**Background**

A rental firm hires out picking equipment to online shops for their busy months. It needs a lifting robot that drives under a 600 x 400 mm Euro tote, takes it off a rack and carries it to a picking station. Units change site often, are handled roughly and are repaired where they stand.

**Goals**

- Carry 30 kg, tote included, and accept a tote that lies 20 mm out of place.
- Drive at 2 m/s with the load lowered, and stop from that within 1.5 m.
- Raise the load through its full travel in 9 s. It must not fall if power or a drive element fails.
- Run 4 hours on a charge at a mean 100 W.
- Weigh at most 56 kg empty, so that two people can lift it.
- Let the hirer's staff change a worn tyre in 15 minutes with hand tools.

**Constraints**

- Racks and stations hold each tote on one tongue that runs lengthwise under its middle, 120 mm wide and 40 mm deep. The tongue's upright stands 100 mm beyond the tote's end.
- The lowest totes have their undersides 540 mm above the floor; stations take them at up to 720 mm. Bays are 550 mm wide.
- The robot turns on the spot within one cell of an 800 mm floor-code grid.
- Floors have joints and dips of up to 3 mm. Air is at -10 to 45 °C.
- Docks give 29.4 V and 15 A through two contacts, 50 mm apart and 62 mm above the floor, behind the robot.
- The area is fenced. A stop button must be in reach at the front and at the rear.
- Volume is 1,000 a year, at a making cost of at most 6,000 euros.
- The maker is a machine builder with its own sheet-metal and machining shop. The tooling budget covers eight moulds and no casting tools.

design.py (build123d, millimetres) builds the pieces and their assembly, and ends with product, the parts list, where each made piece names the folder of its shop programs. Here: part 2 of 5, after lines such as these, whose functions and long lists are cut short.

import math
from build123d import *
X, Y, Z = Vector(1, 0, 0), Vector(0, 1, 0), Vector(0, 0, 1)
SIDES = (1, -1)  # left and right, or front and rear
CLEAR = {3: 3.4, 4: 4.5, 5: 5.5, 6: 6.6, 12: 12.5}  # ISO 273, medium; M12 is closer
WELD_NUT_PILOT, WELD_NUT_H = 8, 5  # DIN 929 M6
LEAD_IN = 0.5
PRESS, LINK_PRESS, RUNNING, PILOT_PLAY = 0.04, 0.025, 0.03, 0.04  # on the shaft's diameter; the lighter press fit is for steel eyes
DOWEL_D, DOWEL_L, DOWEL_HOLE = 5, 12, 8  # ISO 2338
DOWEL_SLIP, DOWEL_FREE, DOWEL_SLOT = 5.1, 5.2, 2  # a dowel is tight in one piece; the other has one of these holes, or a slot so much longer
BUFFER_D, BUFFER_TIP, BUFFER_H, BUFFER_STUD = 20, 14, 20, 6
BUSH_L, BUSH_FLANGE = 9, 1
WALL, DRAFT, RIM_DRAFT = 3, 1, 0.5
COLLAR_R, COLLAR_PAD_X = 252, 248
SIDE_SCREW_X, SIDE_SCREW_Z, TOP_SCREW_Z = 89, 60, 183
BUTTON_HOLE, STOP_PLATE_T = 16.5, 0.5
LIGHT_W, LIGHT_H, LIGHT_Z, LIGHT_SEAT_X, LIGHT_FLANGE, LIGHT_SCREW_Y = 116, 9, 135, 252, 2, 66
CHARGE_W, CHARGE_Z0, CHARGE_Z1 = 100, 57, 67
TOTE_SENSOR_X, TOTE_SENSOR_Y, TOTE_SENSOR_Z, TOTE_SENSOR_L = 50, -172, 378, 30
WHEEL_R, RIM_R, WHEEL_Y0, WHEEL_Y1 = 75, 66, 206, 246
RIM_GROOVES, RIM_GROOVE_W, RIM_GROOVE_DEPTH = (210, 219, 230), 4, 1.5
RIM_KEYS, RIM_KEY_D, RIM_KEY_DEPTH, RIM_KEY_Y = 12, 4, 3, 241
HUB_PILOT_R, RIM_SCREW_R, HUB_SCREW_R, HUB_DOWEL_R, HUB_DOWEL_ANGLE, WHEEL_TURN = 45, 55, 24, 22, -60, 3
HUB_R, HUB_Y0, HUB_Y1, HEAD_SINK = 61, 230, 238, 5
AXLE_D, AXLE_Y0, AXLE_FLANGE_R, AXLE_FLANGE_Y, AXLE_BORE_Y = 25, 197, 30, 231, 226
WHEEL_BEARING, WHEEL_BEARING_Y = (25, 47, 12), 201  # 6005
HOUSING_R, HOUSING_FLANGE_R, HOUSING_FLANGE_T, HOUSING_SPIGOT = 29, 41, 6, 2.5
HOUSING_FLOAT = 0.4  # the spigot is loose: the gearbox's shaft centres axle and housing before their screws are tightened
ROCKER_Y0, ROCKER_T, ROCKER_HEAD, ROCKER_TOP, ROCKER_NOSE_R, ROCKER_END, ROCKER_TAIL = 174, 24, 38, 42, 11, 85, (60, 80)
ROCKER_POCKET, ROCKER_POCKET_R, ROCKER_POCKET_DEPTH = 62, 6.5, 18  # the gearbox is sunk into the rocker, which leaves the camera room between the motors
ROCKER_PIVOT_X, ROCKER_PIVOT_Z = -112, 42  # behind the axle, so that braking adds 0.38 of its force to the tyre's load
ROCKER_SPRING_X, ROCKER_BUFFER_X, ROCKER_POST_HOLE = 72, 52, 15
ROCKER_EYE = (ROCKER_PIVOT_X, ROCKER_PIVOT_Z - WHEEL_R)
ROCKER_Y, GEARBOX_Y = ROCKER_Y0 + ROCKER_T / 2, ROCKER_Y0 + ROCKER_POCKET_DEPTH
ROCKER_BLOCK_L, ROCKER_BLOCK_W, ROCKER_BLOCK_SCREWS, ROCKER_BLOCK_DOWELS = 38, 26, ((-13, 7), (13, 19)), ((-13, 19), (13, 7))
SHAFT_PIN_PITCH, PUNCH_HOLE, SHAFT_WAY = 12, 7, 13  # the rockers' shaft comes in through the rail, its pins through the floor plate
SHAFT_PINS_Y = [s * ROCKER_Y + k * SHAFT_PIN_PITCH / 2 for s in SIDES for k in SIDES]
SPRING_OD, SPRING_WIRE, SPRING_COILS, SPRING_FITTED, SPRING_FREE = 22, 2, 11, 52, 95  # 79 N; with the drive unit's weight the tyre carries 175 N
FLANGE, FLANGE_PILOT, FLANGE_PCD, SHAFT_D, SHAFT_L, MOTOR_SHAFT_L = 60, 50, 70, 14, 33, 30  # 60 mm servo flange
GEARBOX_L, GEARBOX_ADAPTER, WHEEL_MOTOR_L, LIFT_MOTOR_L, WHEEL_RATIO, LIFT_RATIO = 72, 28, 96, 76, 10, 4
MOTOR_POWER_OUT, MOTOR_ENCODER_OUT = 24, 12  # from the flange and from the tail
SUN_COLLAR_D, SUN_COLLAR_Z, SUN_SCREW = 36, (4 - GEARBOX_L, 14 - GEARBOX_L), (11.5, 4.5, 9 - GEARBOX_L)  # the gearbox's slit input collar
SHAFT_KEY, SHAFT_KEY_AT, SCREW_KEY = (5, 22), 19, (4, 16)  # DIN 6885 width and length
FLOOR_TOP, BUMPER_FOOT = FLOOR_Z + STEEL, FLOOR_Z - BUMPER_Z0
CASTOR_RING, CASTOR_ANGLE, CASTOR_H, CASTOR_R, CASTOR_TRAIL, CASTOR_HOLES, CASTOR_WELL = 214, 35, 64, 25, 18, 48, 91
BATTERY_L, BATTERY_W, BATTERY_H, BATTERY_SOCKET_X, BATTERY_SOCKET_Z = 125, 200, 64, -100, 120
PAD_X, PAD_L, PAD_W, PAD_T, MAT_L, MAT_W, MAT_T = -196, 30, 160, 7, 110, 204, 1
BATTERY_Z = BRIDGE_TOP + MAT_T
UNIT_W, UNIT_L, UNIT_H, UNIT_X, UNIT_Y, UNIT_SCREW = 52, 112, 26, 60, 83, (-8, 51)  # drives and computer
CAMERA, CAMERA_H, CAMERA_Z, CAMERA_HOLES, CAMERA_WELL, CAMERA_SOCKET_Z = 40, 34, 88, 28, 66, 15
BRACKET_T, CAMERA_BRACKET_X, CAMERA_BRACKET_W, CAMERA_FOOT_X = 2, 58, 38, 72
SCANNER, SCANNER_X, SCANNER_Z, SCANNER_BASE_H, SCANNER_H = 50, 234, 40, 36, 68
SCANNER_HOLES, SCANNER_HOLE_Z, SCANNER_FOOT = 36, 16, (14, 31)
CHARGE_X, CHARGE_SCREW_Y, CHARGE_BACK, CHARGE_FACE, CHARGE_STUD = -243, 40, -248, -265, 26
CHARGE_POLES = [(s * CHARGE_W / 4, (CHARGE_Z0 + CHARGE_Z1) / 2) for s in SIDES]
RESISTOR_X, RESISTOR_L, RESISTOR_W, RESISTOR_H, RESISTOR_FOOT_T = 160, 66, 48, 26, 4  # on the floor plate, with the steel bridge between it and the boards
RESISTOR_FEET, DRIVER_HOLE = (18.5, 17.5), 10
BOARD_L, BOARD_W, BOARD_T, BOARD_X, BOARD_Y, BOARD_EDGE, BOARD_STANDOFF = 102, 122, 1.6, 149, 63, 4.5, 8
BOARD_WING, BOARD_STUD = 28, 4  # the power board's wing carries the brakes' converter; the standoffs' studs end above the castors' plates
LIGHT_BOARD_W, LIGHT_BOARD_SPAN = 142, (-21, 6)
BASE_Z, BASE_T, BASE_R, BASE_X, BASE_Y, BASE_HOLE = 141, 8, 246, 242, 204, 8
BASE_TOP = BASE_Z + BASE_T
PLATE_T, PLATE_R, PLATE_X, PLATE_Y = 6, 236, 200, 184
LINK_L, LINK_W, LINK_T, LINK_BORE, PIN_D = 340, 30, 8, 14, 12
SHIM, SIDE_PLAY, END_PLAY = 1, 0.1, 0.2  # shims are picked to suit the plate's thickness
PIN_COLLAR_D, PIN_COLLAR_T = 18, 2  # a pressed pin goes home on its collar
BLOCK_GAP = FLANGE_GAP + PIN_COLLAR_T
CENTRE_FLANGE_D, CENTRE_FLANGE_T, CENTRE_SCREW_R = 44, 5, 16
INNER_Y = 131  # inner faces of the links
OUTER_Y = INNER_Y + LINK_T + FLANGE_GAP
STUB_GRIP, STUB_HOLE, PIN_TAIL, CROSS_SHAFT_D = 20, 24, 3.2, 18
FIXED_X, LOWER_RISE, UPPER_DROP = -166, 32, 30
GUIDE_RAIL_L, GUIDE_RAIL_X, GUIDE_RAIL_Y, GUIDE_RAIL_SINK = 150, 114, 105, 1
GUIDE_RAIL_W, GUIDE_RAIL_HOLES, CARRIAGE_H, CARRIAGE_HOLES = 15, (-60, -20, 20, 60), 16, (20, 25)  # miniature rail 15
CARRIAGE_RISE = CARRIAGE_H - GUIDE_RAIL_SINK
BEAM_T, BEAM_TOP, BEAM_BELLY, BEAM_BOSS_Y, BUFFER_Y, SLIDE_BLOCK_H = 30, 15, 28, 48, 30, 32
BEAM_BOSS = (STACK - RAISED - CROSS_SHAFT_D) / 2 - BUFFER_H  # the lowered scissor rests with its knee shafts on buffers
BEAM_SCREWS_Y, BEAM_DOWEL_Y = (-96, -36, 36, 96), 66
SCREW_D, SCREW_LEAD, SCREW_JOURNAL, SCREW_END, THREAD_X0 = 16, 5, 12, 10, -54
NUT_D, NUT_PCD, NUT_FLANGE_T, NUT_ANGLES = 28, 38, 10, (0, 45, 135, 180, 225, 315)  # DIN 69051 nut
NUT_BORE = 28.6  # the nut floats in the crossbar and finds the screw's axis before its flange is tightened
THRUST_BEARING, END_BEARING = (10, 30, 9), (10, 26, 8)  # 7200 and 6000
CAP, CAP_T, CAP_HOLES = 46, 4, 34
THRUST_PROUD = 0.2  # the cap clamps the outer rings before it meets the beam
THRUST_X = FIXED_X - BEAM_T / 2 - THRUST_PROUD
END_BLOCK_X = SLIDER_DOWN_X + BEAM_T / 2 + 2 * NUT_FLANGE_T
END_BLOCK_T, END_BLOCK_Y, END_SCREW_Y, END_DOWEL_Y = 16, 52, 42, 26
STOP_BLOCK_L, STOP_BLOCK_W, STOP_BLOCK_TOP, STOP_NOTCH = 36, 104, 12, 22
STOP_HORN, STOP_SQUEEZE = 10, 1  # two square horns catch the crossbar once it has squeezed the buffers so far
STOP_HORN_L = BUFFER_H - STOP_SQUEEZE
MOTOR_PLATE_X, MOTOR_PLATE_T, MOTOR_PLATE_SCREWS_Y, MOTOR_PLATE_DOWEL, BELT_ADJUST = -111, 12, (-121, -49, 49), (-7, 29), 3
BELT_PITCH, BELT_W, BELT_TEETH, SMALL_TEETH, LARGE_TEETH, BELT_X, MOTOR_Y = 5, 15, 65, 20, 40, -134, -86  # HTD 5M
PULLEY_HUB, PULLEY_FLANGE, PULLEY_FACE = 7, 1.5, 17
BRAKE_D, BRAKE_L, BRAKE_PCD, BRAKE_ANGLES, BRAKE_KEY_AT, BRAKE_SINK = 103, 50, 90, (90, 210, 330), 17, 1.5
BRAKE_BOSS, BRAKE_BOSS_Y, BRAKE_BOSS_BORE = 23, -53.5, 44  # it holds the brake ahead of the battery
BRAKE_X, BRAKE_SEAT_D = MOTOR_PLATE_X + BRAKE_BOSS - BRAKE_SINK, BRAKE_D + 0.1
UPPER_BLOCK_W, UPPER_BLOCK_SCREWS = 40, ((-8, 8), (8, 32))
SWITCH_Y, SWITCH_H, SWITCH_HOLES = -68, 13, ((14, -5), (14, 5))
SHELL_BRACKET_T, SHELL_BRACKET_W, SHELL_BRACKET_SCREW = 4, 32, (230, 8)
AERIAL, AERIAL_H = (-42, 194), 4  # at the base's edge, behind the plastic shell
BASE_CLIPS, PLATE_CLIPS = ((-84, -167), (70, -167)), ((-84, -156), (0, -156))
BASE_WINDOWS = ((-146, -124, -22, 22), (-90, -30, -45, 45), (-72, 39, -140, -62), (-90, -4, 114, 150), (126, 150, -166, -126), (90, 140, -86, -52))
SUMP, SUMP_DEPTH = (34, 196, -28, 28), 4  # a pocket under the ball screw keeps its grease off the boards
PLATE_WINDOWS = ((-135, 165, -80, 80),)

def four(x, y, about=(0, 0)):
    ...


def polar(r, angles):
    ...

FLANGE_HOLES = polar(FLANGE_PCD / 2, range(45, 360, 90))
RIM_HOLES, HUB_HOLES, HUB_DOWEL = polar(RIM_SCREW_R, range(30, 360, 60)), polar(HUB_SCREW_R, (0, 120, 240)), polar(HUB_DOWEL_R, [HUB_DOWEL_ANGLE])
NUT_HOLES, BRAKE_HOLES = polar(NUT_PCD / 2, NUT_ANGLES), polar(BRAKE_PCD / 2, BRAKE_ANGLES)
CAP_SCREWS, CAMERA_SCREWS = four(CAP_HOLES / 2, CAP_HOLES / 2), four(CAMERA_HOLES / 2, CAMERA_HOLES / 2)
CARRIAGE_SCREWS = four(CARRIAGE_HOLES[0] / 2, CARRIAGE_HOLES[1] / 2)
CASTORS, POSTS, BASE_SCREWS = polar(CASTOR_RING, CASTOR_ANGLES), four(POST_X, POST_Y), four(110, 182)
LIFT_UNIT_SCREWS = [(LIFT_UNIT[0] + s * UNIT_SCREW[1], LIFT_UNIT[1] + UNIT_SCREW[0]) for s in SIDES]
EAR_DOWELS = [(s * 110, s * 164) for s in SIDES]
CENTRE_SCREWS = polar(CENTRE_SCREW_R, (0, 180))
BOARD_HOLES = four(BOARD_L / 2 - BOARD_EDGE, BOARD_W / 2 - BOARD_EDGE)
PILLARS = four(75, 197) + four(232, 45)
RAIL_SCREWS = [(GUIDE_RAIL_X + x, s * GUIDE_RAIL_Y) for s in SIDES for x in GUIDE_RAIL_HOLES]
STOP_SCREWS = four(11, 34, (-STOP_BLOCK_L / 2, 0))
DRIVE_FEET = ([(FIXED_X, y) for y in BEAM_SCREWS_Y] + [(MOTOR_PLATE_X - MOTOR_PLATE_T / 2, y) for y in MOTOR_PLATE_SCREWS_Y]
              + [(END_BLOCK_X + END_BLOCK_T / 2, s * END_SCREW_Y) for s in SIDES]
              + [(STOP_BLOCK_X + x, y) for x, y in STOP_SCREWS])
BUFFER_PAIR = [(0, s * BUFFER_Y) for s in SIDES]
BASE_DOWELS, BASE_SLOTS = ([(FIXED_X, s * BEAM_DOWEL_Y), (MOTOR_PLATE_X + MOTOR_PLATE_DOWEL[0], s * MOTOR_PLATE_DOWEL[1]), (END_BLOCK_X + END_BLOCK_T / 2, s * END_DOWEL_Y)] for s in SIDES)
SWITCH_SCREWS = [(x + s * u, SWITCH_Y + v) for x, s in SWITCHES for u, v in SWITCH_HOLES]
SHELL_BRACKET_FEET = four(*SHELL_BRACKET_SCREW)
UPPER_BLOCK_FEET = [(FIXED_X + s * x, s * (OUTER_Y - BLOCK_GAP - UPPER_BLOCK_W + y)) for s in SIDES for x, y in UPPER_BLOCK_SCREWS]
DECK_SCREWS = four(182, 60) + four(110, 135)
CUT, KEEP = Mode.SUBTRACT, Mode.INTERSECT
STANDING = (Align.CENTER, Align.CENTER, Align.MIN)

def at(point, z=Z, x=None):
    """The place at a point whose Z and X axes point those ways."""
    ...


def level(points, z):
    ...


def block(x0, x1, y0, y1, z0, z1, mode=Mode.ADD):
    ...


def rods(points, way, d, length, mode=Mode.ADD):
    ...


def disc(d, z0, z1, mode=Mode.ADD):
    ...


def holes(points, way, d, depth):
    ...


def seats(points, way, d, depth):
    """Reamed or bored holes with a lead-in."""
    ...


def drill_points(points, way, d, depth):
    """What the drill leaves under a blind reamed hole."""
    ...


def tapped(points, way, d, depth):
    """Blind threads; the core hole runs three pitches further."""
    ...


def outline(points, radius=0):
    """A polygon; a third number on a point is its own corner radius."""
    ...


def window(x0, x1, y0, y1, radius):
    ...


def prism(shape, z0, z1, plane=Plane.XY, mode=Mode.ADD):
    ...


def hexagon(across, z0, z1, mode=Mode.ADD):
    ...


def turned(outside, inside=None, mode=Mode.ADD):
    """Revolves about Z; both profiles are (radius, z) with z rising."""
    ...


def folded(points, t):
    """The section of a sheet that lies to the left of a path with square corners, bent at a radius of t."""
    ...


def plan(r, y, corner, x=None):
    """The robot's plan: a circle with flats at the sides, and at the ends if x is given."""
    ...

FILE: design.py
def make_scanner_bracket():
    """X = 0 is the scanner's back."""
    (foot, y), z = SCANNER_FOOT, SCANNER_Z + SCANNER_HOLE_Z - FLOOR_TOP
    with BuildPart() as bracket:
        prism(folded([(-BRACKET_T, z + 14), (-BRACKET_T, 0), (foot + 10, 0)], BRACKET_T), -y - 8, y + 8, Plane.XZ)
        holes([(foot, s * y, 0) for s in SIDES], Z, CLEAR[4], BRACKET_T)
        holes([(0, s * SCANNER_HOLES / 2, z) for s in SIDES], -X, CLEAR[3], BRACKET_T)
    return bracket.part


def make_shell_bracket():
    """X = 0 is the face that the shell is screwed to."""
    t, z, foot = SHELL_BRACKET_T, TOP_SCREW_Z - BASE_TOP, SHELL_BRACKET_SCREW[0] - COLLAR_PAD_X
    with BuildPart() as bracket:
        prism(folded([(foot - 7, 0), (0, 0), (0, z + 7)], t), -SHELL_BRACKET_W / 2, SHELL_BRACKET_W / 2, Plane.XZ)
        holes([(foot, s * SHELL_BRACKET_SCREW[1], 0) for s in SIDES], Z, CLEAR[4], t)
        holes([(0, 0, z)], -X, 4, t)
    return bracket.part


# ---------------------------------------------------------------- Drive units; a wheel's Z runs outward along the axle
def flange_holes(z, way, d, depth):
    holes(level(FLANGE_HOLES, z), way, d, depth)


def make_left_rocker():
    """Y is up; the gearbox's pocket opens toward +Z."""
    (x, y), (low, high), r, head = ROCKER_EYE, (z - WHEEL_R for z in ROCKER_TAIL), ROCKER_NOSE_R, ROCKER_HEAD
    half, web = ROCKER_POCKET / 2, ROCKER_T - ROCKER_POCKET_DEPTH
    arm = [(-head, 14, 7), (x - r, y + r - 2, 9), (x - r, y - r, 9), (x + 17, y - r, 20), (-60, -head, 20)]
    tail = [(head, low, 7), (ROCKER_END, low, 1), (ROCKER_END, high, 1), (head, high, 7)]
    with BuildPart() as rocker:
        prism(outline([*arm, (head, -head), *tail, (head, ROCKER_TOP), (-head, ROCKER_TOP)], 12), 0, ROCKER_T)
        prism(window(-half, half, -half, half, ROCKER_POCKET_R), web, ROCKER_T, mode=CUT)
        for points, d in (([(0, 0, 0), (0, 0, web)], FLANGE_PILOT), ([(x, y, 0), (x, y, ROCKER_T)], PIN_D)):
            seats(points[:1], Z, d, ROCKER_T)
            seats(points[1:], -Z, d, 1)
        flange_holes(0, Z, CLEAR[5], web)
        holes([(x, y - r, (ROCKER_T + s * SHAFT_PIN_PITCH) / 2) for s in SIDES], Y, SPRING_PIN_D, 3 * r)
        holes([(ROCKER_SPRING_X, low, ROCKER_T / 2)], Y, ROCKER_POST_HOLE, high - low)
    return rocker.part


def make_right_rocker():
    with BuildPart() as rocker:
        add(make_left_rocker())
        mirror(about=Plane.XY.offset(ROCKER_T / 2), mode=Mode.REPLACE)
    return rocker.part


def make_rocker_block():
    """Two dowels set it, and with it the wheels' toe, on the floor plate; the rockers' shaft runs along Y in two bushes."""
    x, z = ROCKER_BLOCK_L / 2, ROCKER_PIVOT_Z - FLOOR_TOP
    with BuildPart() as post:
        prism(outline([(-x, 0), (x, 0), (x, z + 14, 6), (-x, z + 14, 6)]), -ROCKER_BLOCK_W, 0, Plane.XZ)
        seats([(0, 0, z)], Y, LINK_BORE, ROCKER_BLOCK_W)
        seats([(0, ROCKER_BLOCK_W, z)], -Y, LINK_BORE, 1)
        tapped(level(ROCKER_BLOCK_SCREWS, 0), Z, 6, 14)
        for feature in (holes, drill_points):
            feature(level(ROCKER_BLOCK_DOWELS, 0), Z, DOWEL_D, DOWEL_HOLE)
    return post.part


def journal(z0, length):
    """The profile of a 12 mm pivot from z0 on: bushes, shim, DIN 471 groove and tail."""
    r, groove = (PIN_D - RUNNING) / 2, z0 + SIDE_PLAY + length + SHIM + END_PLAY
    return [(r, z0), (r, groove), (5.75, groove), (5.75, groove + 1.1), (r, groove + 1.1), (r, groove + PIN_TAIL), (r - LEAD_IN, groove + PIN_TAIL + LEAD_IN)]


def pressed_pin_profile(grip, length):
    r, face = (PIN_D + PRESS) / 2, -PIN_COLLAR_T
    return [(r - LEAD_IN, face - grip), (r, face - grip + LEAD_IN), (r, face), (PIN_COLLAR_D / 2, face), (PIN_COLLAR_D / 2, 0), *journal(0, length)]


def link_seat(z0):
    """The seat of an inner link from z0 on, and the journal of the outer link beyond it."""
    r = (LINK_BORE + LINK_PRESS) / 2
    return [(r, z0), (r, z0 + LINK_T - LEAD_IN), (r - LEAD_IN, z0 + LINK_T), *journal(z0 + LINK_T, BUSH_L)]


ROCKER_SHAFT_END = [((PIN_D - RUNNING) / 2, ROCKER_Y0 + ROCKER_T - 2 * LEAD_IN), (PIN_D / 2 - 2 * LEAD_IN, ROCKER_Y0 + ROCKER_T)]
ROCKER_SHAFT = [(r, -z) for r, z in ROCKER_SHAFT_END[::-1]] + ROCKER_SHAFT_END
STUB_PIN = pressed_pin_profile(STUB_GRIP, BUSH_L)
CENTRE_PIN = [(CENTRE_FLANGE_D / 2 - LEAD_IN, -CENTRE_FLANGE_T), (CENTRE_FLANGE_D / 2, LEAD_IN - CENTRE_FLANGE_T), (CENTRE_FLANGE_D / 2, 0), *link_seat(0)]
SHAFT_END = [(CROSS_SHAFT_D / 2, INNER_Y), *link_seat(INNER_Y)]
CROSS_SHAFT = [(r, -z) for r, z in SHAFT_END[::-1]] + SHAFT_END
SPRING_TOP = ROCKER_TAIL[1] + SPRING_FITTED - FLOOR_TOP
SPRING_POST = [(4.7, 0), (5, 0.3), (5, SPRING_TOP - 9), (8.5, SPRING_TOP - 6), (8.5, SPRING_TOP), (12, SPRING_TOP), (12, SPRING_TOP + 3.5), (11.5, SPRING_TOP + 4)]


def wheel_profiles():
    """Outside and inside of the four turned pieces of a wheel."""
    c, (_, od, wide) = LEAD_IN, WHEEL_BEARING
    b0, b1, face = WHEEL_BEARING_Y, WHEEL_BEARING_Y + 2 * wide, ROCKER_Y0 + ROCKER_T
    spigot, flange, pilot = (FLANGE_PILOT - HOUSING_FLOAT) / 2, AXLE_FLANGE_R - PILOT_PLAY / 2, HUB_PILOT_R - PILOT_PLAY / 2
    r, bore, back = AXLE_D / 2, od / 2, face - HOUSING_SPIGOT
    return {
        "housing": ([(spigot - c, back), (spigot, back + c), (spigot, face), (HOUSING_FLANGE_R, face), (HOUSING_FLANGE_R, face + HOUSING_FLANGE_T),
                     (HOUSING_R, face + HOUSING_FLANGE_T), (HOUSING_R, HUB_Y0 - c), (HOUSING_R - c, HUB_Y0)],
                    [(bore - 3, back), (bore - 3, b0), (bore, b0), (bore, b1), (24.75, b1), (24.75, b1 + 1.85), (bore, b1 + 1.85),  # DIN 472 groove
                     (bore, HUB_Y0 - c), (bore + c, HUB_Y0)]),
        "axle": ([(r - c, AXLE_Y0), (r, AXLE_Y0 + c), (r, b0 - 1.3), (11.95, b0 - 1.3), (11.95, b0), (r, b0),  # DIN 471 groove
                  (r, b1), (r + 3, b1), (r + 3, AXLE_FLANGE_Y), (flange, AXLE_FLANGE_Y), (flange, HUB_Y1 - 1), (flange - 1, HUB_Y1)],
                 [(SHAFT_D / 2 + c, AXLE_Y0), (SHAFT_D / 2, AXLE_Y0 + c), (SHAFT_D / 2, AXLE_BORE_Y), (10, AXLE_BORE_Y), (10, HUB_Y1)]),
        "hub": ([(HUB_R - c, HUB_Y0), (HUB_R, HUB_Y0 + c), (HUB_R, HUB_Y1), (pilot, HUB_Y1), (pilot, WHEEL_Y1 - 1), (pilot - 1, WHEEL_Y1)],
                [(AXLE_FLANGE_R + c, HUB_Y0), (AXLE_FLANGE_R, HUB_Y0 + c), (AXLE_FLANGE_R, HUB_Y1), (0, HUB_Y1), (0, WHEEL_Y1)]),
        "rim": ([(RIM_R, WHEEL_Y0), (RIM_R, WHEEL_Y1)],
                [(HUB_R + 1 + c, WHEEL_Y0), (HUB_R + 1, WHEEL_Y0 + c), (HUB_R + 1, HUB_Y1), (HUB_PILOT_R + c, HUB_Y1), (HUB_PILOT_R, HUB_Y1 + c),
                 (HUB_PILOT_R, WHEEL_Y1 - 1), (HUB_PILOT_R + 1, WHEEL_Y1)]),
    }


WHEEL_PROFILES = wheel_profiles()


def make_rocker_shaft():
    """Both rockers are pinned to it: they rise together freely, and it twists by 37 N a mm between the tyres when the body rolls."""
    with BuildPart() as shaft:
        turned(ROCKER_SHAFT)
        holes([(0, -PIN_D / 2, z) for z in SHAFT_PINS_Y], Y, SPRING_PIN_D, PIN_D)
    return shaft.part


def make_spring_post():
    with BuildPart() as post:
        turned(SPRING_POST)
        tapped([(0, 0, 0)], Z, 6, 14)
    return post.part


def make_rocker_spring():
    with BuildPart() as spring:
        disc(SPRING_OD, 0, SPRING_FITTED)
        disc(SPRING_OD - 2 * SPRING_WIRE, 0, SPRING_FITTED, CUT)
    return spring.part


def make_bearing_housing():
    with BuildPart() as housing:
        turned(*WHEEL_PROFILES["housing"])
        flange_holes(ROCKER_Y0 + ROCKER_T, Z, CLEAR[5], HOUSING_FLANGE_T)
    return housing.part


def make_axle():
    with BuildPart() as axle:
        turned(*WHEEL_PROFILES["axle"])
        keyway(SHAFT_D, SHAFT_KEY[0], AXLE_Y0, AXLE_BORE_Y)
        holes(level(HUB_HOLES, HUB_Y1), -Z, 5, HUB_Y1 - AXLE_FLANGE_Y)
        holes(level(HUB_DOWEL, HUB_Y1), -Z, DOWEL_D, HUB_Y1 - AXLE_FLANGE_Y)
    return axle.part


def make_wheel_hub():
    with BuildPart() as hub:
        turned(*WHEEL_PROFILES["hub"])
        holes(level(RIM_HOLES, HUB_Y1), -Z, 5, HUB_Y1 - HUB_Y0)
        holes(level(HUB_HOLES, WHEEL_Y1), -Z, CLEAR[5], WHEEL_Y1 - HUB_Y1)
        holes(level(HUB_HOLES, WHEEL_Y1), -Z, 9.5, HEAD_SINK)
        holes(level(HUB_DOWEL, WHEEL_Y1), -Z, DOWEL_FREE, WHEEL_Y1 - HUB_Y1)
    return hub.part


def rim_keys():
    """Mouth and way in of the blind holes round the rim."""
    return [(Vector(RIM_R * x, RIM_R * y, RIM_KEY_Y), Vector(-x, -y, 0)) for x, y in polar(1, [(k + 0.5) * 360 / RIM_KEYS for k in range(RIM_KEYS)])]


def drilled_hole(d, depth):
    with BuildPart() as hole:
        turned([(d / 2, -1), (d / 2, depth), (0.1, depth + 0.3 * (d - 0.2))])
    return hole.part


def tyre_keys(mode):
    """The tyre fills grooves that hold it against side scrub, and holes that carry its torque."""
    for z in RIM_GROOVES:
        turned(*[[(r, z), (r, z + RIM_GROOVE_W)] for r in (RIM_R + 1, RIM_R - RIM_GROOVE_DEPTH)], mode)
    for point, way in rim_keys():
        add(at(point, way) * drilled_hole(RIM_KEY_D, RIM_KEY_DEPTH), mode=mode)


def make_wheel_rim():
    with BuildPart() as rim:
        turned(*WHEEL_PROFILES["rim"])
        tyre_keys(CUT)
        holes(level(RIM_HOLES, WHEEL_Y1), -Z, CLEAR[5], WHEEL_Y1 - HUB_Y1)
        holes(level(RIM_HOLES, WHEEL_Y1), -Z, 9.5, HEAD_SINK)
    return rim.part


def make_tyre():
    middle, crown = (WHEEL_Y0 + WHEEL_Y1) / 2, 0.4
    with BuildPart() as tyre:
        turned([(WHEEL_R - crown, WHEEL_Y0, 3), (WHEEL_R, middle), (WHEEL_R - crown, WHEEL_Y1, 3)], [(RIM_R, WHEEL_Y0), (RIM_R, WHEEL_Y1)])
        tyre_keys(Mode.ADD)
    return tyre.part


# ---------------------------------------------------------------- Lift
def rail_seat(side):
    x, y, w = GUIDE_RAIL_L / 2 + 5, side * GUIDE_RAIL_Y, GUIDE_RAIL_W / 2 + 0.05
    return window(GUIDE_RAIL_X - x, GUIDE_RAIL_X + x, y - w, y + w, 4.5)


def rail_grooves(z0, z1):
    """Milled seats that set the two rails parallel."""
    for s in SIDES:
        prism(rail_seat(s), z0, z1, mode=CUT)


def lift_base_blank():
    with BuildPart() as base:
        prism(plan(BASE_R, BASE_Y, 10, BASE_X), 0, BASE_T)
        for edges in BASE_WINDOWS:
            prism(window(*edges, 4), 0, BASE_T, mode=CUT)
    return base.part


def make_lift_base():
    with BuildPart() as base:
        add(lift_base_blank())
        rail_grooves(BASE_T - GUIDE_RAIL_SINK, BASE_T)
        prism(window(*SUMP, 10), BASE_T - SUMP_DEPTH, BASE_T, mode=CUT)
        holes(level(BASE_SCREWS, 0), Z, BASE_HOLE, BASE_T)  # with room for the weld nuts' scatter; two dowels place the base
        holes(level(DRIVE_FEET, 0), Z, CLEAR[6], BASE_T)
        holes(level(BASE_DOWELS + EAR_DOWELS, 0), Z, DOWEL_D, BASE_T)
        with BuildSketch():
            with Locations(*BASE_SLOTS):
                SlotCenterToCenter(DOWEL_SLOT, DOWEL_D, rotation=90)
        extrude(amount=BASE_T, mode=CUT)
        holes(level(RAIL_SCREWS + SWITCH_SCREWS, 0), Z, 3, BASE_T)
        holes(level([*PILLARS, *SHELL_BRACKET_FEET, *BASE_CLIPS, *LIFT_UNIT_SCREWS], 0), Z, 4, BASE_T)
        holes([(0, s * ROCKER_Y, 0) for s in SIDES], Z, 6, BASE_T)
    return base.part


def top_plate_blank():
    with BuildPart() as plate:
        prism(plan(PLATE_R, PLATE_Y, 10, PLATE_X), 0, PLATE_T)
        for edges in PLATE_WINDOWS:
            prism(window(*edges, 20), 0, PLATE_T, mode=CUT)
    return plate.part


def make_top_plate():
    with BuildPart() as plate:
        add(top_plate_blank())
        rail_grooves(0, GUIDE_RAIL_SINK)
        holes(level(RAIL_SCREWS, 0), Z, 3, PLATE_T)
        holes(level(PLATE_CLIPS, 0), Z, 4, PLATE_T)
        holes(level(DECK_SCREWS, 0), Z, 5, PLATE_T)
        holes([(TOTE_SENSOR_X, TOTE_SENSOR_Y, 0)], Z, CLEAR[12], PLATE_T)
        holes(level(UPPER_BLOCK_FEET, 0), Z, CLEAR[5], PLATE_T)
        holes(level(UPPER_BLOCK_FEET, PLATE_T), -Z, 10.5, 3)
    return plate.part


def beam_outline(y, low, boss_low):
    """A beam seen along the ball screw, deeper round it."""
    belly = [(BEAM_BOSS_Y - 6, -boss_low, 4), (BEAM_BOSS_Y + 5, -low, 8)] if boss_low > low else []
    half = [*belly, (y, -low), (y, BEAM_TOP), (BEAM_BOSS_Y + 11, BEAM_TOP, 8), (BEAM_BOSS_Y, BEAM_BOSS, 4)]
    return outline(half + [(-p[0], *p[1:]) for p in half[::-1]])


def stub_seats(y):
    for s in SIDES:
        seats([(0, s * y, 0)], Y * -s, PIN_D, STUB_HOLE)
        drill_points([(0, s * y, 0)], Y * -s, PIN_D, STUB_HOLE)


def dowel_holes(x, y):
    for feature in (holes, drill_points):
        feature([(x, s * y, -LOWER_RISE) for s in SIDES], Z, DOWEL_D, DOWEL_HOLE)


def make_rear_beam():
    """Holds the fixed pivots and the screw's thrust bearings in one plane."""
    y, (_, od, wide) = INNER_Y - BLOCK_GAP, THRUST_BEARING
    with BuildPart() as beam:
        prism(beam_outline(y, LOWER_RISE, LOWER_RISE), -BEAM_T / 2, BEAM_T / 2, Plane.YZ)
        seats([(-BEAM_T / 2, 0, 0)], X, od, 2 * wide - THRUST_PROUD)
        holes([(-BEAM_T / 2, 0, 0)], X, od - 6, BEAM_T)
        tapped([(-BEAM_T / 2, u, v) for u, v in CAP_SCREWS], X, 4, 10)
        stub_seats(y)
        tapped(level(BUFFER_PAIR, BEAM_BOSS), -Z, 6, 9)
        tapped([(0, v, -LOWER_RISE) for v in BEAM_SCREWS_Y], Z, 6, 14)
        dowel_holes(0, BEAM_DOWEL_Y)
    return beam.part


def make_crossbar():
    y, low = OUTER_Y - BLOCK_GAP, LOWER_RISE - CARRIAGE_RISE
    with BuildPart() as bar:
        prism(beam_outline(y, low, BEAM_BELLY), -BEAM_T / 2, BEAM_T / 2, Plane.YZ)
        seats([(BEAM_T / 2, 0, 0)], -X, NUT_BORE, BEAM_T)
        tapped([(BEAM_T / 2, u, v) for u, v in NUT_HOLES], -X, 5, 12)
        stub_seats(y)
        tapped(level(BUFFER_PAIR, BEAM_BOSS), -Z, 6, 9)
        holes([(u, s * GUIDE_RAIL_Y + v, BEAM_TOP) for s in SIDES for u, v in CARRIAGE_SCREWS], -Z, CLEAR[3], BEAM_TOP + low)
    return bar.part


def make_bearing_cap():
    with BuildPart() as cap:
        prism(window(-CAP / 2, CAP / 2, -CAP / 2, CAP / 2, 5), 0, CAP_T)
        disc(THRUST_BEARING[1] - 6, 0, CAP_T, CUT)
        holes(level(CAP_SCREWS, 0), Z, CLEAR[4], CAP_T)
    return cap.part


def make_end_block():
    """The outer ring of the screw's far bearing floats in it."""
    with BuildPart() as end:
        prism(outline([(-END_BLOCK_Y, -LOWER_RISE), (END_BLOCK_Y, -LOWER_RISE), (END_BLOCK_Y, 20, 10), (-END_BLOCK_Y, 20, 10)]), 0, END_BLOCK_T, Plane.YZ)
        seats([(0, 0, 0)], X, END_BEARING[1], END_BLOCK_T)
        tapped([(END_BLOCK_T / 2, s * END_SCREW_Y, -LOWER_RISE) for s in SIDES], Z, 6, 14)
        dowel_holes(END_BLOCK_T / 2, END_DOWEL_Y)
    return end.part


def make_stop_block():
    """Straddles the screw, so that the crossbar meets it squarely at the top of the stroke; its horns keep the carriages on their rails and off the motor."""
    y, notch = STOP_BLOCK_W / 2, STOP_NOTCH / 2
    half = [(y, -LOWER_RISE), (y, STOP_BLOCK_TOP, 6), (notch, STOP_BLOCK_TOP, 3), (notch, -notch, 9)]
    with BuildPart() as stop:
        prism(outline(half + [(-p[0], *p[1:]) for p in half[::-1]]), -STOP_BLOCK_L, 0, Plane.YZ)
        for s in SIDES:
            block(0, STOP_HORN_L, s * (y - STOP_HORN), s * y, -STOP_HORN / 2, STOP_HORN / 2)
        tapped(level(BUFFER_PAIR, 0), -X, 6, 9)
        tapped(level(STOP_SCREWS, -LOWER_RISE), Z, 6, 14)
    return stop.part

def make_motor_plate():
    """Centres the brake round the screw in a recess, and carries the gearbox in slots that tension the belt."""
    y0, y1 = MOTOR_PLATE_SCREWS_Y[0] - 6, MOTOR_PLATE_SCREWS_Y[-1] + 7
    with BuildPart() as plate:
        prism(outline([(y0, -LOWER_RISE), (y1, -LOWER_RISE), (y1, y1, 45), (-32, y1, 30), (-54, 34, 20), (y0, 34, 8)]), -MOTOR_PLATE_T, BRAKE_BOSS, Plane.YZ)
        block(0, BRAKE_BOSS, y0, BRAKE_BOSS_Y, -LOWER_RISE, y1, CUT)
        holes([(BRAKE_BOSS, 0, 0)], -X, BRAKE_BOSS_BORE, BRAKE_BOSS + MOTOR_PLATE_T)
        holes([(BRAKE_BOSS, 0, 0)], -X, BRAKE_SEAT_D, BRAKE_SINK)
        tapped([(BRAKE_BOSS - BRAKE_SINK, u, v) for u, v in BRAKE_HOLES], -X, 5, 13)
        with BuildSketch(Plane.YZ):
            with Locations((MOTOR_Y, 0)):
                SlotCenterToCenter(BELT_ADJUST, FLANGE_PILOT + 0.2)
                with Locations(*FLANGE_HOLES):
                    SlotCenterToCenter(BELT_ADJUST, CLEAR[5])
        extrude(amount=-MOTOR_PLATE_T, mode=CUT)
        tapped([(-MOTOR_PLATE_T / 2, y, -LOWER_RISE) for y in MOTOR_PLATE_SCREWS_Y], Z, 6, 14)
        dowel_holes(*MOTOR_PLATE_DOWEL)
    return plate.part


def make_upper_pivot_block():
    """Hangs under the top plate; the pin leaves toward +Y at Z = 0."""
    with BuildPart() as pivot:
        prism(outline([(-BEAM_T / 2, -13, 8), (BEAM_T / 2, -13, 8), (BEAM_T / 2, UPPER_DROP), (-BEAM_T / 2, UPPER_DROP)]), -UPPER_BLOCK_W, 0, Plane.XZ)
        seats([(0, UPPER_BLOCK_W, 0)], -Y, PIN_D, UPPER_BLOCK_W)
        tapped(level(UPPER_BLOCK_SCREWS, UPPER_DROP), -Z, 5, 11)
    return pivot.part


def make_slide_block():
    """Hangs under an upper carriage, whose middle is Y = 0; the pin leaves toward +Y at Z = 0."""
    top, y = UPPER_DROP - CARRIAGE_RISE, INNER_Y - BLOCK_GAP - GUIDE_RAIL_Y
    with BuildPart() as slide:
        prism(window(-BEAM_T / 2, BEAM_T / 2, top - SLIDE_BLOCK_H, top, 1), -y, 18, Plane.XZ)
        seats([(0, y, 0)], -Y, PIN_D, y + 18)
        holes(level(CARRIAGE_SCREWS, top), -Z, CLEAR[3], SLIDE_BLOCK_H)
    return slide.part


def make_scissor_link():
    with BuildPart() as link:
        with BuildSketch():
            SlotCenterToCenter(LINK_L, LINK_W)
        extrude(amount=LINK_T)
        seats([(x, 0, 0) for x in (-LINK_L / 2, 0, LINK_L / 2)], Z, LINK_BORE, LINK_T)
        holes([(s * LINK_L / 4, 0, 0) for s in SIDES], Z, 4, LINK_T)  # for cable clips
        holes(level(CENTRE_SCREWS, 0), Z, 5, LINK_T)
    return link.part


def make_cross_shaft():
    with BuildPart() as shaft:
        turned(CROSS_SHAFT)
    return shaft.part


def make_centre_pin():
    """The seat takes the shear, and the screwed flange the moment of the overhung link."""
    with BuildPart() as pin:
        turned(CENTRE_PIN)
        holes(level(CENTRE_SCREWS, 0), -Z, CLEAR[5], CENTRE_FLANGE_T)
    return pin.part


def make_stub_pin():
    with BuildPart() as pin:
        turned(STUB_PIN)
    return pin.part


# ---------------------------------------------------------------- Standard parts
def shank(d, length):
    return [(0.38 * d, -length), (d / 2, 0.12 * d - length), (d / 2, 0)]


def make_cap_screw(d, length):
    """ISO 4762."""
    head, key = {3: (5.5, 2.5), 4: (7, 3), 5: (8.5, 4), 6: (10, 5)}[d]
    with BuildPart() as screw:
        turned([*shank(d, length), (head / 2, 0), (head / 2, 0.9 * d), (0.45 * head, d)])
        hexagon(key, 0.45 * d, d, CUT)
    return screw.part


def make_button_screw(d, length):
    """ISO 7380."""
    head, key = {4: (7.6, 2.5), 5: (9.5, 3), 6: (10.5, 4)}[d]
    with BuildPart() as screw:
        turned([*shank(d, length), (head / 2, 0), (head / 2, 0.08 * d), (0.42 * head, 0.3 * d), (0.65 * key, 0.55 * d)])
        hexagon(key, 0.2 * d, d, CUT)
    return screw.part


def make_tapping_screw(d, length):
    with BuildPart() as screw:
        turned([(0.1 * d, -length), (d / 2, 0.8 * d - length), (d / 2, 0), (0.95 * d, 0), (0.95 * d, 0.48 * d), (0.62 * d, 0.83 * d)])
        block(-0.45 * d, 0.45 * d, -0.1 * d, 0.1 * d, 0.4 * d, d, CUT)
        block(-0.1 * d, 0.1 * d, -0.45 * d, 0.45 * d, 0.4 * d, d, CUT)
    return screw.part


def make_dowel():
    r = DOWEL_D / 2
    with BuildPart() as dowel:
        turned([(r - LEAD_IN, 0), (r, LEAD_IN), (r, DOWEL_L - LEAD_IN), (r - LEAD_IN, DOWEL_L)])
    return dowel.part


def make_ring(bore, outside, width):
    with BuildPart() as ring:
        disc(outside, 0, width)
        disc(bore, 0, width, CUT)
    return ring.part


def make_inner_ring(bore, outside, width):
    return make_ring(bore, bore + 0.32 * (outside - bore), width)


def make_outer_ring(bore, outside, width):
    return make_ring(bore + 0.32 * (outside - bore) + 0.1, outside, width)


def make_bush():
    with BuildPart() as bush:
        turned([(LINK_BORE / 2 - 0.2, BUSH_FLANGE - BUSH_L), (LINK_BORE / 2, BUSH_FLANGE - BUSH_L + 0.6), (LINK_BORE / 2, 0), (10, 0), (10, BUSH_FLANGE)])
        disc(PIN_D, -BUSH_L, BUSH_FLANGE, CUT)
    return bush.part


def make_shaft_circlip(groove, t, back, lug):
    """DIN 471."""
    r = groove / 2
    with BuildPart() as ring:
        rods([(0, 0.2 * back, 0)], Z, groove + 1.6 * back, t)
        block(-1.5 * lug, 1.5 * lug, -r - lug, -0.6 * r, 0, t)
        disc(groove + 2 * lug, 0, t, KEEP)
        disc(groove, 0, t, CUT)
        block(-lug / 2, lug / 2, -groove, 0, 0, t, CUT)
        holes([(s * lug, -math.sqrt((r + lug / 2) ** 2 - lug**2), 0) for s in SIDES], Z, lug / 2, t)
    return ring.part


def make_bore_circlip():
    """DIN 472, 47 x 1.75."""
    with BuildPart() as ring:
        disc(49.5, 0, 1.75)
        holes([(0, -0.9, 0)], Z, 42.5, 1.75)
        rods([(s * 6.5, -19.8, 0) for s in SIDES], Z, 5.6, 1.75)
        block(-3.6, 3.6, -30, 0, 0, 2, CUT)
        holes([(s * 6.5, -19.8, 0) for s in SIDES], Z, 2.5, 1.75)
    return ring.part


def key_body(d, width, length, z, mode=Mode.ADD):
    """A DIN 6885 key on the +X side of a shaft along Z."""
    prism(window(-width / 2, width / 2, z - length / 2, z + length / 2, width / 2 - 0.1), d / 2 - 0.6 * width, d / 2 + 0.4 * width, Plane.YZ, mode)


def keyway_depth(d, width):
    return d / 2 + 0.4 * width + 0.3


def keyway(d, width, z0, z1):
    block(0, keyway_depth(d, width), -width / 2, width / 2, z0, z1, CUT)


def make_key(d, width, length):
    with BuildPart() as key:
        key_body(d, width, length, 0)
    return key.part


def make_nut(d, across, h):
    with BuildPart() as nut:
        hexagon(across, 0, h)
        disc(d, 0, h, CUT)
    return nut.part


def make_weld_nut():
    with BuildPart() as nut:
        hexagon(11, 0, WELD_NUT_H)
        disc(WELD_NUT_PILOT - 0.1, -0.8, 0)
        disc(6, -1, WELD_NUT_H, CUT)
    return nut.part


def make_lock_nut():
    with BuildPart() as nut:
        disc(15, 0, 5)
        hexagon(16, 5, 10)
        disc(SCREW_END, 0, 10, CUT)
    return nut.part


def make_standoff(d, across, length, stud=8):
    with BuildPart() as standoff:
        hexagon(across, 0, length)
        disc(d, -stud, 0)
        disc(d, length - 2.25 * d, length, CUT)
    return standoff.part


def make_buffer():
    with BuildPart() as buffer:
        turned([(3, -BUFFER_STUD), (3, 0), (BUFFER_D / 2, 0), (BUFFER_D / 2, 2), (BUFFER_TIP / 2, BUFFER_H, 3)])
    return buffer.part


# ---------------------------------------------------------------- Bought drive parts
def make_motor_stator(length):
    """A 60 mm servo: its flange is Z = 0, the encoder and any brake lie in the tail, its cables leave on the +Y side."""
    half = FLANGE / 2
    with BuildPart() as motor:
        prism(window(-half, half, -half, half, 3), -length, 0)
        for x, y in four(1, 1):
            block(x * 19.5, x * half, y * 19.5, y * half, -length, -7, CUT)
        disc(FLANGE_PILOT, 0, 3)
        flange_holes(0, -Z, CLEAR[5], 7)
        for z in (-MOTOR_POWER_OUT, MOTOR_ENCODER_OUT - length):
            block(-10, 10, half, half + 9, z - 8, z + 8)
        disc(31, -52, -10, CUT)
        disc(SHAFT_D + 0.1, 8 - length, 3, CUT)
    return motor.part


def make_motor_rotor(length):
    with BuildPart() as rotor:
        disc(SHAFT_D, 8.1 - length, MOTOR_SHAFT_L)
        disc(30, -51.9, -10.1)
    return rotor.part


def make_gearbox_housing():
    """Its output face is Z = 0."""
    half = FLANGE / 2
    with BuildPart() as case:
        disc(FLANGE - 1, -GEARBOX_L, 0)
        for z0, z1 in ((-GEARBOX_L, GEARBOX_ADAPTER - GEARBOX_L), (-12, 0)):
            prism(window(-half, half, -half, half, 5), z0, z1)
        disc(FLANGE_PILOT, 0, 3)
        flange_holes(0, -Z, 5, GEARBOX_L)
        disc(FLANGE_PILOT, -GEARBOX_L, 3.5 - GEARBOX_L, CUT)
        disc(SUN_COLLAR_D + 2, -GEARBOX_L, SUN_COLLAR_Z[1] + 1, CUT)
        holes([SUN_SCREW], Y, 8, half)  # for the key of the collar's screw
        disc(24.1, -GEARBOX_L, -38, CUT)
        disc(46, -38, -20, CUT)
        disc(17.1, -20, 3, CUT)
    return case.part


def make_gearbox_sun():
    """Its slit collar clamps the motor's plain shaft."""
    with BuildPart() as sun:
        disc(24, SUN_COLLAR_Z[0], -38)
        disc(SUN_COLLAR_D, *SUN_COLLAR_Z)
        disc(SHAFT_D, -GEARBOX_L, MOTOR_SHAFT_L + 1 - GEARBOX_L, CUT)
        block(-10, SUN_COLLAR_D, -0.5, 0.5, -GEARBOX_L, 22 - GEARBOX_L, CUT)
        holes([SUN_SCREW], Y, 7.5, SUN_COLLAR_D)
        holes([SUN_SCREW], -Y, CLEAR[4], SUN_SCREW[1])
        holes([SUN_SCREW], -Y, 4, SUN_COLLAR_D)
        disc(8, -38, -24)
    return sun.part


def make_gearbox_carrier():
    with BuildPart() as carrier:
        turned([(22, -37.9), (22, -20.1), (8.5, -20.1), (8.5, 4), (SHAFT_D / 2, 4), (SHAFT_D / 2, SHAFT_L - LEAD_IN), (SHAFT_D / 2 - LEAD_IN, SHAFT_L)])
        disc(8.2, -38, -23.8, CUT)
        key_body(SHAFT_D, *SHAFT_KEY, SHAFT_KEY_AT, CUT)
    return carrier.part


def make_ball_screw():
    """Z is the robot's X."""
    end, seat, r, shoulder, far = SCREW_END / 2, SCREW_JOURNAL / 2, SCREW_D / 2, THRUST_X + 2 * THRUST_BEARING[2], END_BLOCK_X + END_BEARING[2] + 2
    with BuildPart() as screw:
        turned([(end, THRUST_X - 12), (end, shoulder), (seat, shoulder), (seat, THREAD_X0), (r, THREAD_X0), (r, END_BLOCK_X + 2), (end, END_BLOCK_X + 2),
                (end, far), (4.8, far), (4.8, far + 1.1), (end, far + 1.1), (end, far + 3)])
        for z in (BELT_X, BRAKE_X + BRAKE_KEY_AT):
            key_body(SCREW_JOURNAL, *SCREW_KEY, z, CUT)
    return screw.part


def make_ball_nut():
    with BuildPart() as nut:
        disc(48, 0, NUT_FLANGE_T)
        block(-24, 24, -20, 20, 0, NUT_FLANGE_T, KEEP)
        disc(NUT_D, -40, 0)
        disc(SCREW_D, -40, NUT_FLANGE_T, CUT)
        holes(level(NUT_HOLES, 0), Z, CLEAR[5], NUT_FLANGE_T)
    return nut.part


def make_brake_body():
    with BuildPart() as brake:
        disc(BRAKE_D, 0, 7)  # friction flange
        disc(BRAKE_D, 14.2, BRAKE_L)  # armature and coil
        rods(level(BRAKE_HOLES, 7), Z, 11, 7.2)
        disc(31, 0, BRAKE_L, CUT)
        holes(level(BRAKE_HOLES, 0), Z, CLEAR[5], BRAKE_L)
    return brake.part


def make_brake_rotor():
    with BuildPart() as rotor:
        disc(77, 7.1, 14.1)
        disc(30, 7.1, 27)
        disc(SCREW_JOURNAL, 0, 27, CUT)
        keyway(SCREW_JOURNAL, SCREW_KEY[0], 0, 27)
    return rotor.part


def pitch_radius(teeth):
    return teeth * BELT_PITCH / (2 * math.pi)


def make_pulley(teeth, bore, key, hub_z, flanged=False):
    """The belt's middle is Z = 0; the hub lies below, its set screw along Y."""
    r, z = pitch_radius(teeth) - 0.57, PULLEY_FACE / 2
    with BuildPart() as pulley:
        disc(2 * r, -z, z)
        holes(level(polar(r - 0.55, [k * 360 / teeth for k in range(teeth)]), -z), Z, 3.2, PULLEY_FACE)
        for z0 in (z, -z - PULLEY_FLANGE) if flanged else ():
            disc(round(2 * r + 5), z0, z0 + PULLEY_FLANGE)
        disc(bore + 12, hub_z - PULLEY_HUB / 2, -z)
        disc(bore, -20, 20, CUT)
        keyway(bore, key, -20, 20)
        holes([(0, 0, hub_z)], Y, 4, bore / 2 + 6)
    return pulley.part


def make_set_screw():
    with BuildPart() as screw:
        turned(shank(4, 6))
        hexagon(2, -2, 0, CUT)
    return screw.part


def belt_loop(out):
    """The line that lies out beyond the pitch line, round the large pulley at the origin and the small one on -X."""
    large, small = pitch_radius(LARGE_TEETH) + out, pitch_radius(SMALL_TEETH) + out
    sine = (large - small) / MOTOR_Y
    cosine = math.sqrt(1 - sine**2)
    a, b = (large * sine, large * cosine), (MOTOR_Y + small * sine, small * cosine)
    with BuildSketch() as loop:
        with BuildLine():
            ThreePointArc((a[0], -a[1]), (large, 0), a)
            Line(a, b)
            ThreePointArc(b, (MOTOR_Y - small, 0), (b[0], -b[1]))
            Line((b[0], -b[1]), (a[0], -a[1]))
        make_face()
    return loop.face()


def make_belt():
    with BuildPart() as belt:
        prism(belt_loop(1.2), -BELT_W / 2, BELT_W / 2)
        prism(belt_loop(-0.57), -BELT_W / 2, BELT_W / 2, mode=CUT)
    return belt.part


def rail_section(gap):
    w = GUIDE_RAIL_W / 2 + gap
    half = [(w, 0), (w, 5.5 + gap), (w - 1.2, 6.2 + gap), (w - 1.2, 7.4 - gap), (w, 8.1 - gap), (w, 10 + gap)]
    return outline(half + [(-y, z) for y, z in half[::-1]])


def make_guide_rail():
    with BuildPart() as rail:
        prism(rail_section(0), -GUIDE_RAIL_L / 2, GUIDE_RAIL_L / 2, Plane.YZ)
        holes([(x, 0, 0) for x in GUIDE_RAIL_HOLES], Z, 3.5, 10)
        holes([(x, 0, 5.5) for x in GUIDE_RAIL_HOLES], Z, 6, 5)
    return rail.part


def make_carriage():
    with BuildPart() as carriage:
        block(-13.5, 13.5, -16, 16, 4, CARRIAGE_H)
        block(-21, 21, -15.5, 15.5, 4.2, CARRIAGE_H - 0.5)  # end caps and wipers
        prism(rail_section(0.03), -22, 22, Plane.YZ, CUT)
        holes(level(CARRIAGE_SCREWS, CARRIAGE_H), -Z, 3, 4)
    return carriage.part


def make_castor_plate():
    with BuildPart() as plate:
        prism(window(-30, 30, -30, 30, 5), -2, 0)
        turned([(8, -11.6), (8, -10.1), (5, -10.1), (5, -5), (20, -5), (20, -2)])  # race and king pin
        holes(level(four(CASTOR_HOLES / 2, CASTOR_HOLES / 2), 0), -Z, CLEAR[5], 2)
    return plate.part


def make_castor_fork():
    z = CASTOR_R - CASTOR_H
    with BuildPart() as fork:
        disc(40, -10, -5.1)
        for y in (-14.5, 12.5):
            prism(outline([(13, -9), (-CASTOR_TRAIL - 4, -9), (-CASTOR_TRAIL - 9, z - 7, 5), (-CASTOR_TRAIL + 6, z - 7, 5)]), y, y + 2, Plane.XZ)
        rods([(-CASTOR_TRAIL, -16, z)], Y, 6, 32)
        disc(10.1, -10, -5, CUT)
    return fork.part


def make_castor_wheel():
    with BuildPart() as wheel:
        turned([(8, -12.4), (8, -10), (CASTOR_R, -10, 3), (CASTOR_R, 10, 3), (8, 10), (8, 12.4)], [(3.05, -12.4), (3.05, 12.4)])
    return wheel.part


# ---------------------------------------------------------------- Electrics
# Sockets on top of a unit: place, size along X and Y, depth
DRIVE_SOCKETS = {"motor": (-12, 21, 10, 14.2, 9), "encoder": (-12, -21, 5, 14.2, 4.5), "power": (8, 0, 5.6, 10.6, 6),
                 "bus a": (8, 28, 6.2, 22.8, 5), "bus b": (8, -28, 6.2, 22.8, 5), "brake": (-12, -38, 5, 6.2, 4.5)}
COMPUTER_SOCKETS = {"bus": (8, -30, 5, 10.2, 4.5), "camera": (-8, 30, 5, 12.2, 4.5), "aerial": (-12, -10, 3.4, 3.4, 0.8)}


def make_unit(sockets):
    """A cased servo drive or computer, with a mounting ear at each end."""
    with BuildPart() as unit:
        prism(window(-UNIT_W / 2, UNIT_W / 2 - 3, -UNIT_L / 2, UNIT_L / 2, 3), 0, 4)
        prism(window(-UNIT_W / 2, UNIT_W / 2 - 3, 10 - UNIT_L / 2, UNIT_L / 2 - 10, 2), 4, UNIT_H)
        holes([(UNIT_SCREW[0], s * UNIT_SCREW[1], 0) for s in SIDES], Z, CLEAR[4], 4)
        for x, y, u, v, deep in sockets.values():
            block(x - u / 2, x + u / 2, y - v / 2, y + v / 2, UNIT_H - deep, UNIT_H, CUT)
    return unit.part


def make_battery():
    """X = 0 lies on the bulkhead; the sockets are in the sides, near the end that the rear shell uncovers."""
    x, y, z = BATTERY_SOCKET_X, BATTERY_W / 2, BATTERY_SOCKET_Z - BATTERY_Z
    with BuildPart() as battery:
        prism(window(-BATTERY_L, 0, -y, y, 5), 0, BATTERY_H)
        block(x - 5.2, x + 5.2, y - 10, y, z - 10.7, z + 10.7, CUT)
        rods([(x, y - 10, z + s * 5.5) for s in SIDES], Y, 5.5, 9.5)  # XT90
        block(x - 2.5, x + 2.5, -y, 4.5 - y, z - 5.1, z + 5.1, CUT)  # JST PH 4
    return battery.part


def make_battery_mat():
    with BuildPart() as mat:
        block(-MAT_L, 0, -MAT_W / 2, MAT_W / 2, 0, MAT_T)
    return mat.part


def make_brake_resistor():
    """A finned aluminium body along Y; its own leads and its thermostat's leave at the +Y end."""
    x, y = RESISTOR_W / 2, RESISTOR_L / 2
    with BuildPart() as resistor:
        block(-x, x, -y, y, 0, RESISTOR_FOOT_T)
        block(-13.5, 13.5, -y, y, 0, RESISTOR_H)
        for s in SIDES:
            for z in (9, 13, 17, 21):
                block(s * 11, s * x, -y, y, z, z + 2, CUT)
        holes(level(four(*RESISTOR_FEET), 0), Z, CLEAR[4], RESISTOR_FOOT_T)
    return resistor.part


def make_battery_pad():
    """10 mm foam, as the lift base or the strap squeezes it."""
    with BuildPart() as pad:
        Box(PAD_L, PAD_W, PAD_T, align=STANDING)
    return pad.part


def make_charge_block():
    """X = 0 is the line of its screws; the nose reaches over the bumper rail."""
    nose, back, low, top = CHARGE_FACE - CHARGE_X, CHARGE_BACK - CHARGE_X, CHARGE_Z0 - FLOOR_TOP, CHARGE_Z1 - FLOOR_TOP
    with BuildPart() as body:
        prism(outline([(8, 0), (8, 4), (back, 4), (back, top), (nose, top), (nose, low), (-14, low), (-14, 0)]), -CHARGE_W / 2, CHARGE_W / 2, Plane.XZ)
        holes([(0, s * CHARGE_SCREW_Y, 0) for s in SIDES], Z, CLEAR[4], 4)
        holes([(back, y, z - FLOOR_TOP) for y, z in CHARGE_POLES], -X, CLEAR[4], back - nose)
    return body.part


def make_charge_contact():
    with BuildPart() as contact:
        prism(window(-19, 19, -4, 4, 2), -2, 0, Plane.YZ)
        rods([(0, 0, 0)], X, 4, CHARGE_STUD)
    return contact.part


def make_camera():
    with BuildPart() as camera:
        prism(window(-CAMERA / 2, CAMERA / 2, -CAMERA / 2, CAMERA / 2, 3), 6, CAMERA_H)
        turned([(19, 0), (19, 6)], [(11, 0), (11, 6)])  # ring light
        disc(14, 1, 6)  # lens
        holes(level(CAMERA_SCREWS, CAMERA_H), -Z, 3, 6)
        block(-CAMERA / 2, 4.5 - CAMERA / 2, -6.1, 6.1, CAMERA_SOCKET_Z - 2.5, CAMERA_SOCKET_Z + 2.5, CUT)
    return camera.part


def make_scanner():
    with BuildPart() as scanner:
        prism(window(-SCANNER / 2, SCANNER / 2, -SCANNER / 2, SCANNER / 2, 3), 0, SCANNER_BASE_H)
        turned([(24, SCANNER_BASE_H), (24, SCANNER_BASE_H + 4), (22.5, SCANNER_BASE_H + 4), (20, SCANNER_H, 3)])
        holes([(-SCANNER / 2, s * SCANNER_HOLES / 2, SCANNER_HOLE_Z) for s in SIDES], X, 3, 6)
    return scanner.part


def make_stop_plate():
    with BuildPart() as plate:
        prism(window(-24, 24, -19, 19, 10), 0, STOP_PLATE_T)
        disc(BUTTON_HOLE, 0, 1, CUT)
    return plate.part


def make_limit_switch():
    """It senses upward over the origin; the cable leaves toward +X."""
    with BuildPart() as switch:
        block(-9, 9, -9, 9, 0, SWITCH_H)
        block(9, 21, -9, 9, 0, 5)
        holes(level(SWITCH_HOLES, 0), Z, CLEAR[3], 5)
    return switch.part


def make_tote_sensor():
    with BuildPart() as sensor:
        turned([(4, 0), (6, 3), (6, TOTE_SENSOR_L - 1), (5, TOTE_SENSOR_L)])
    return sensor.part


def make_aerial():
    with BuildPart() as aerial:
        prism(window(-20, 20, -5, 5, 1), 0, AERIAL_H)
    return aerial.part


def make_port_cap():
    """A blind rubber grommet; Z = 0 is the panel's face."""
    r = BUTTON_HOLE / 2
    with BuildPart() as cap:
        turned([(r - 0.5, -WALL - 2), (r + 0.6, -WALL), (r, -WALL), (r, 0), (r + 2, 0), (r + 2, 1.5, 1)])
        disc(BUTTON_HOLE - 3, -WALL - 2, 0, CUT)
    return cap.part


def board_blank(wing=0):
    with BuildPart() as board:
        prism(window(-BOARD_L / 2, BOARD_L / 2, -BOARD_W / 2, BOARD_W / 2 + wing, 3), 0, BOARD_T)
        holes(level(BOARD_HOLES, 0), Z, CLEAR[3], BOARD_T)
    return board.part


def make_power_board():
    return board_blank(BOARD_WING)


def make_controller_board():
    return board_blank()


def make_light_board():
    with BuildPart() as board:
        prism(window(-LIGHT_BOARD_W / 2, LIGHT_BOARD_W / 2, *LIGHT_BOARD_SPAN, 3), 0, BOARD_T)
        holes([(s * LIGHT_SCREW_Y, 0, 0) for s in SIDES], Z, CLEAR[3], BOARD_T)
    return board.part


# ---------------------------------------------------------------- Catalogue units
SPRING_PIN_D = 4  # nominal diameter: that of the drilled hole
SPRING_PIN_L = 20  # length
SPRING_PIN_WALL = 0.8  # wall thickness
SPRING_PIN_CHAMFER = 0.75  # length of the tapered ends
SPRING_PIN_SLOT = 0.48  # slot width, fitted


def make_spring_pin():
    with BuildPart() as pin:
        with Locations((0, 0, -SPRING_PIN_L / 2)):
            Cylinder(SPRING_PIN_D / 2, SPRING_PIN_L)
            chamfer(pin.edges().filter_by(GeomType.CIRCLE), SPRING_PIN_CHAMFER, 0.5 * SPRING_PIN_WALL)
            Cylinder(SPRING_PIN_D / 2 - SPRING_PIN_WALL, SPRING_PIN_L, mode=Mode.SUBTRACT)
        with Locations((0, -SPRING_PIN_D / 2, -SPRING_PIN_L / 2)):
            Box(SPRING_PIN_SLOT, SPRING_PIN_D, SPRING_PIN_L, mode=Mode.SUBTRACT)
    return pin.part


P_CLIP_NYLON_D = 3  # diameter of the cable or bundle that it holds
P_CLIP_NYLON_W = 10  # width of the band
P_CLIP_NYLON_T = 1.2  # thickness of the band
P_CLIP_NYLON_BEND = 1  # inner radius of the upper leg's bend
P_CLIP_NYLON_HOLE = 4.4  # screw hole
P_CLIP_NYLON_HX = 9.5  # from the cable's axis to the screw
P_CLIP_NYLON_END = 14.5  # from the cable's axis to the legs' end


def make_p_clip_nylon_band():
    r, b = P_CLIP_NYLON_D / 2 + P_CLIP_NYLON_T / 2, P_CLIP_NYLON_BEND + P_CLIP_NYLON_T / 2  # to the middle of the band: the loop, the upper leg's bend
    zl, zu = r + P_CLIP_NYLON_T / 2, 1.5 * P_CLIP_NYLON_T + 0.2
    fall = math.asin((zl - zu - b) / (r + b))
    xb = (r + b) * math.cos(fall)
    deg = math.degrees(fall)
    with BuildPart() as band:
        with BuildLine(Plane.XZ) as path:
            Line((P_CLIP_NYLON_END, P_CLIP_NYLON_T / 2), (0, P_CLIP_NYLON_T / 2))
            CenterArc((0, zl), r, -90, -270 - deg)
            CenterArc((xb, zu + b), b, 180 - deg, 90 + deg)
            Line((xb, zu), (P_CLIP_NYLON_END, zu))
        with BuildSketch(Plane(origin=(P_CLIP_NYLON_END, 0, P_CLIP_NYLON_T / 2), x_dir=(0, 1, 0), z_dir=(-1, 0, 0))):
            Rectangle(P_CLIP_NYLON_W, P_CLIP_NYLON_T)
        sweep(path=path.line)
        with Locations((P_CLIP_NYLON_HX, 0)):
            Cylinder(P_CLIP_NYLON_HOLE / 2, 10, mode=Mode.SUBTRACT)
        fillet(band.edges().filter_by(Axis.Z).group_by(Axis.X)[-1], 0.4 * P_CLIP_NYLON_W)  # the legs' rounded ends
    return band.part


PANEL_PUSH_BUTTON_BARREL = 16  # barrel thread, major diameter
PANEL_PUSH_BUTTON_HEAD = 18  # head diameter
PANEL_PUSH_BUTTON_HEAD_H = 2  # head height
PANEL_PUSH_BUTTON_BUTTON = 12  # button diameter
PANEL_PUSH_BUTTON_RAISE = 0.3  # how far the button stands above the head
PANEL_PUSH_BUTTON_TRAVEL = 2.5  # button travel
PANEL_PUSH_BUTTON_THREAD_L = 15  # threaded length behind the panel's front
PANEL_PUSH_BUTTON_DEPTH = 26  # depth behind the panel's front, without the tabs
PANEL_PUSH_BUTTON_TABS = [[-4.0, 0], [0, 0], [4.0, 0]]  # tabs' places, x and y
PANEL_PUSH_BUTTON_TAB_L = 7  # tab length
PANEL_PUSH_BUTTON_NUT = 18  # nut across flats
PANEL_PUSH_BUTTON_PANEL = 2  # panel thickness for which the nut is drawn
PANEL_PUSH_BUTTON_RING = []  # diameter of the light ring, on lit sizes
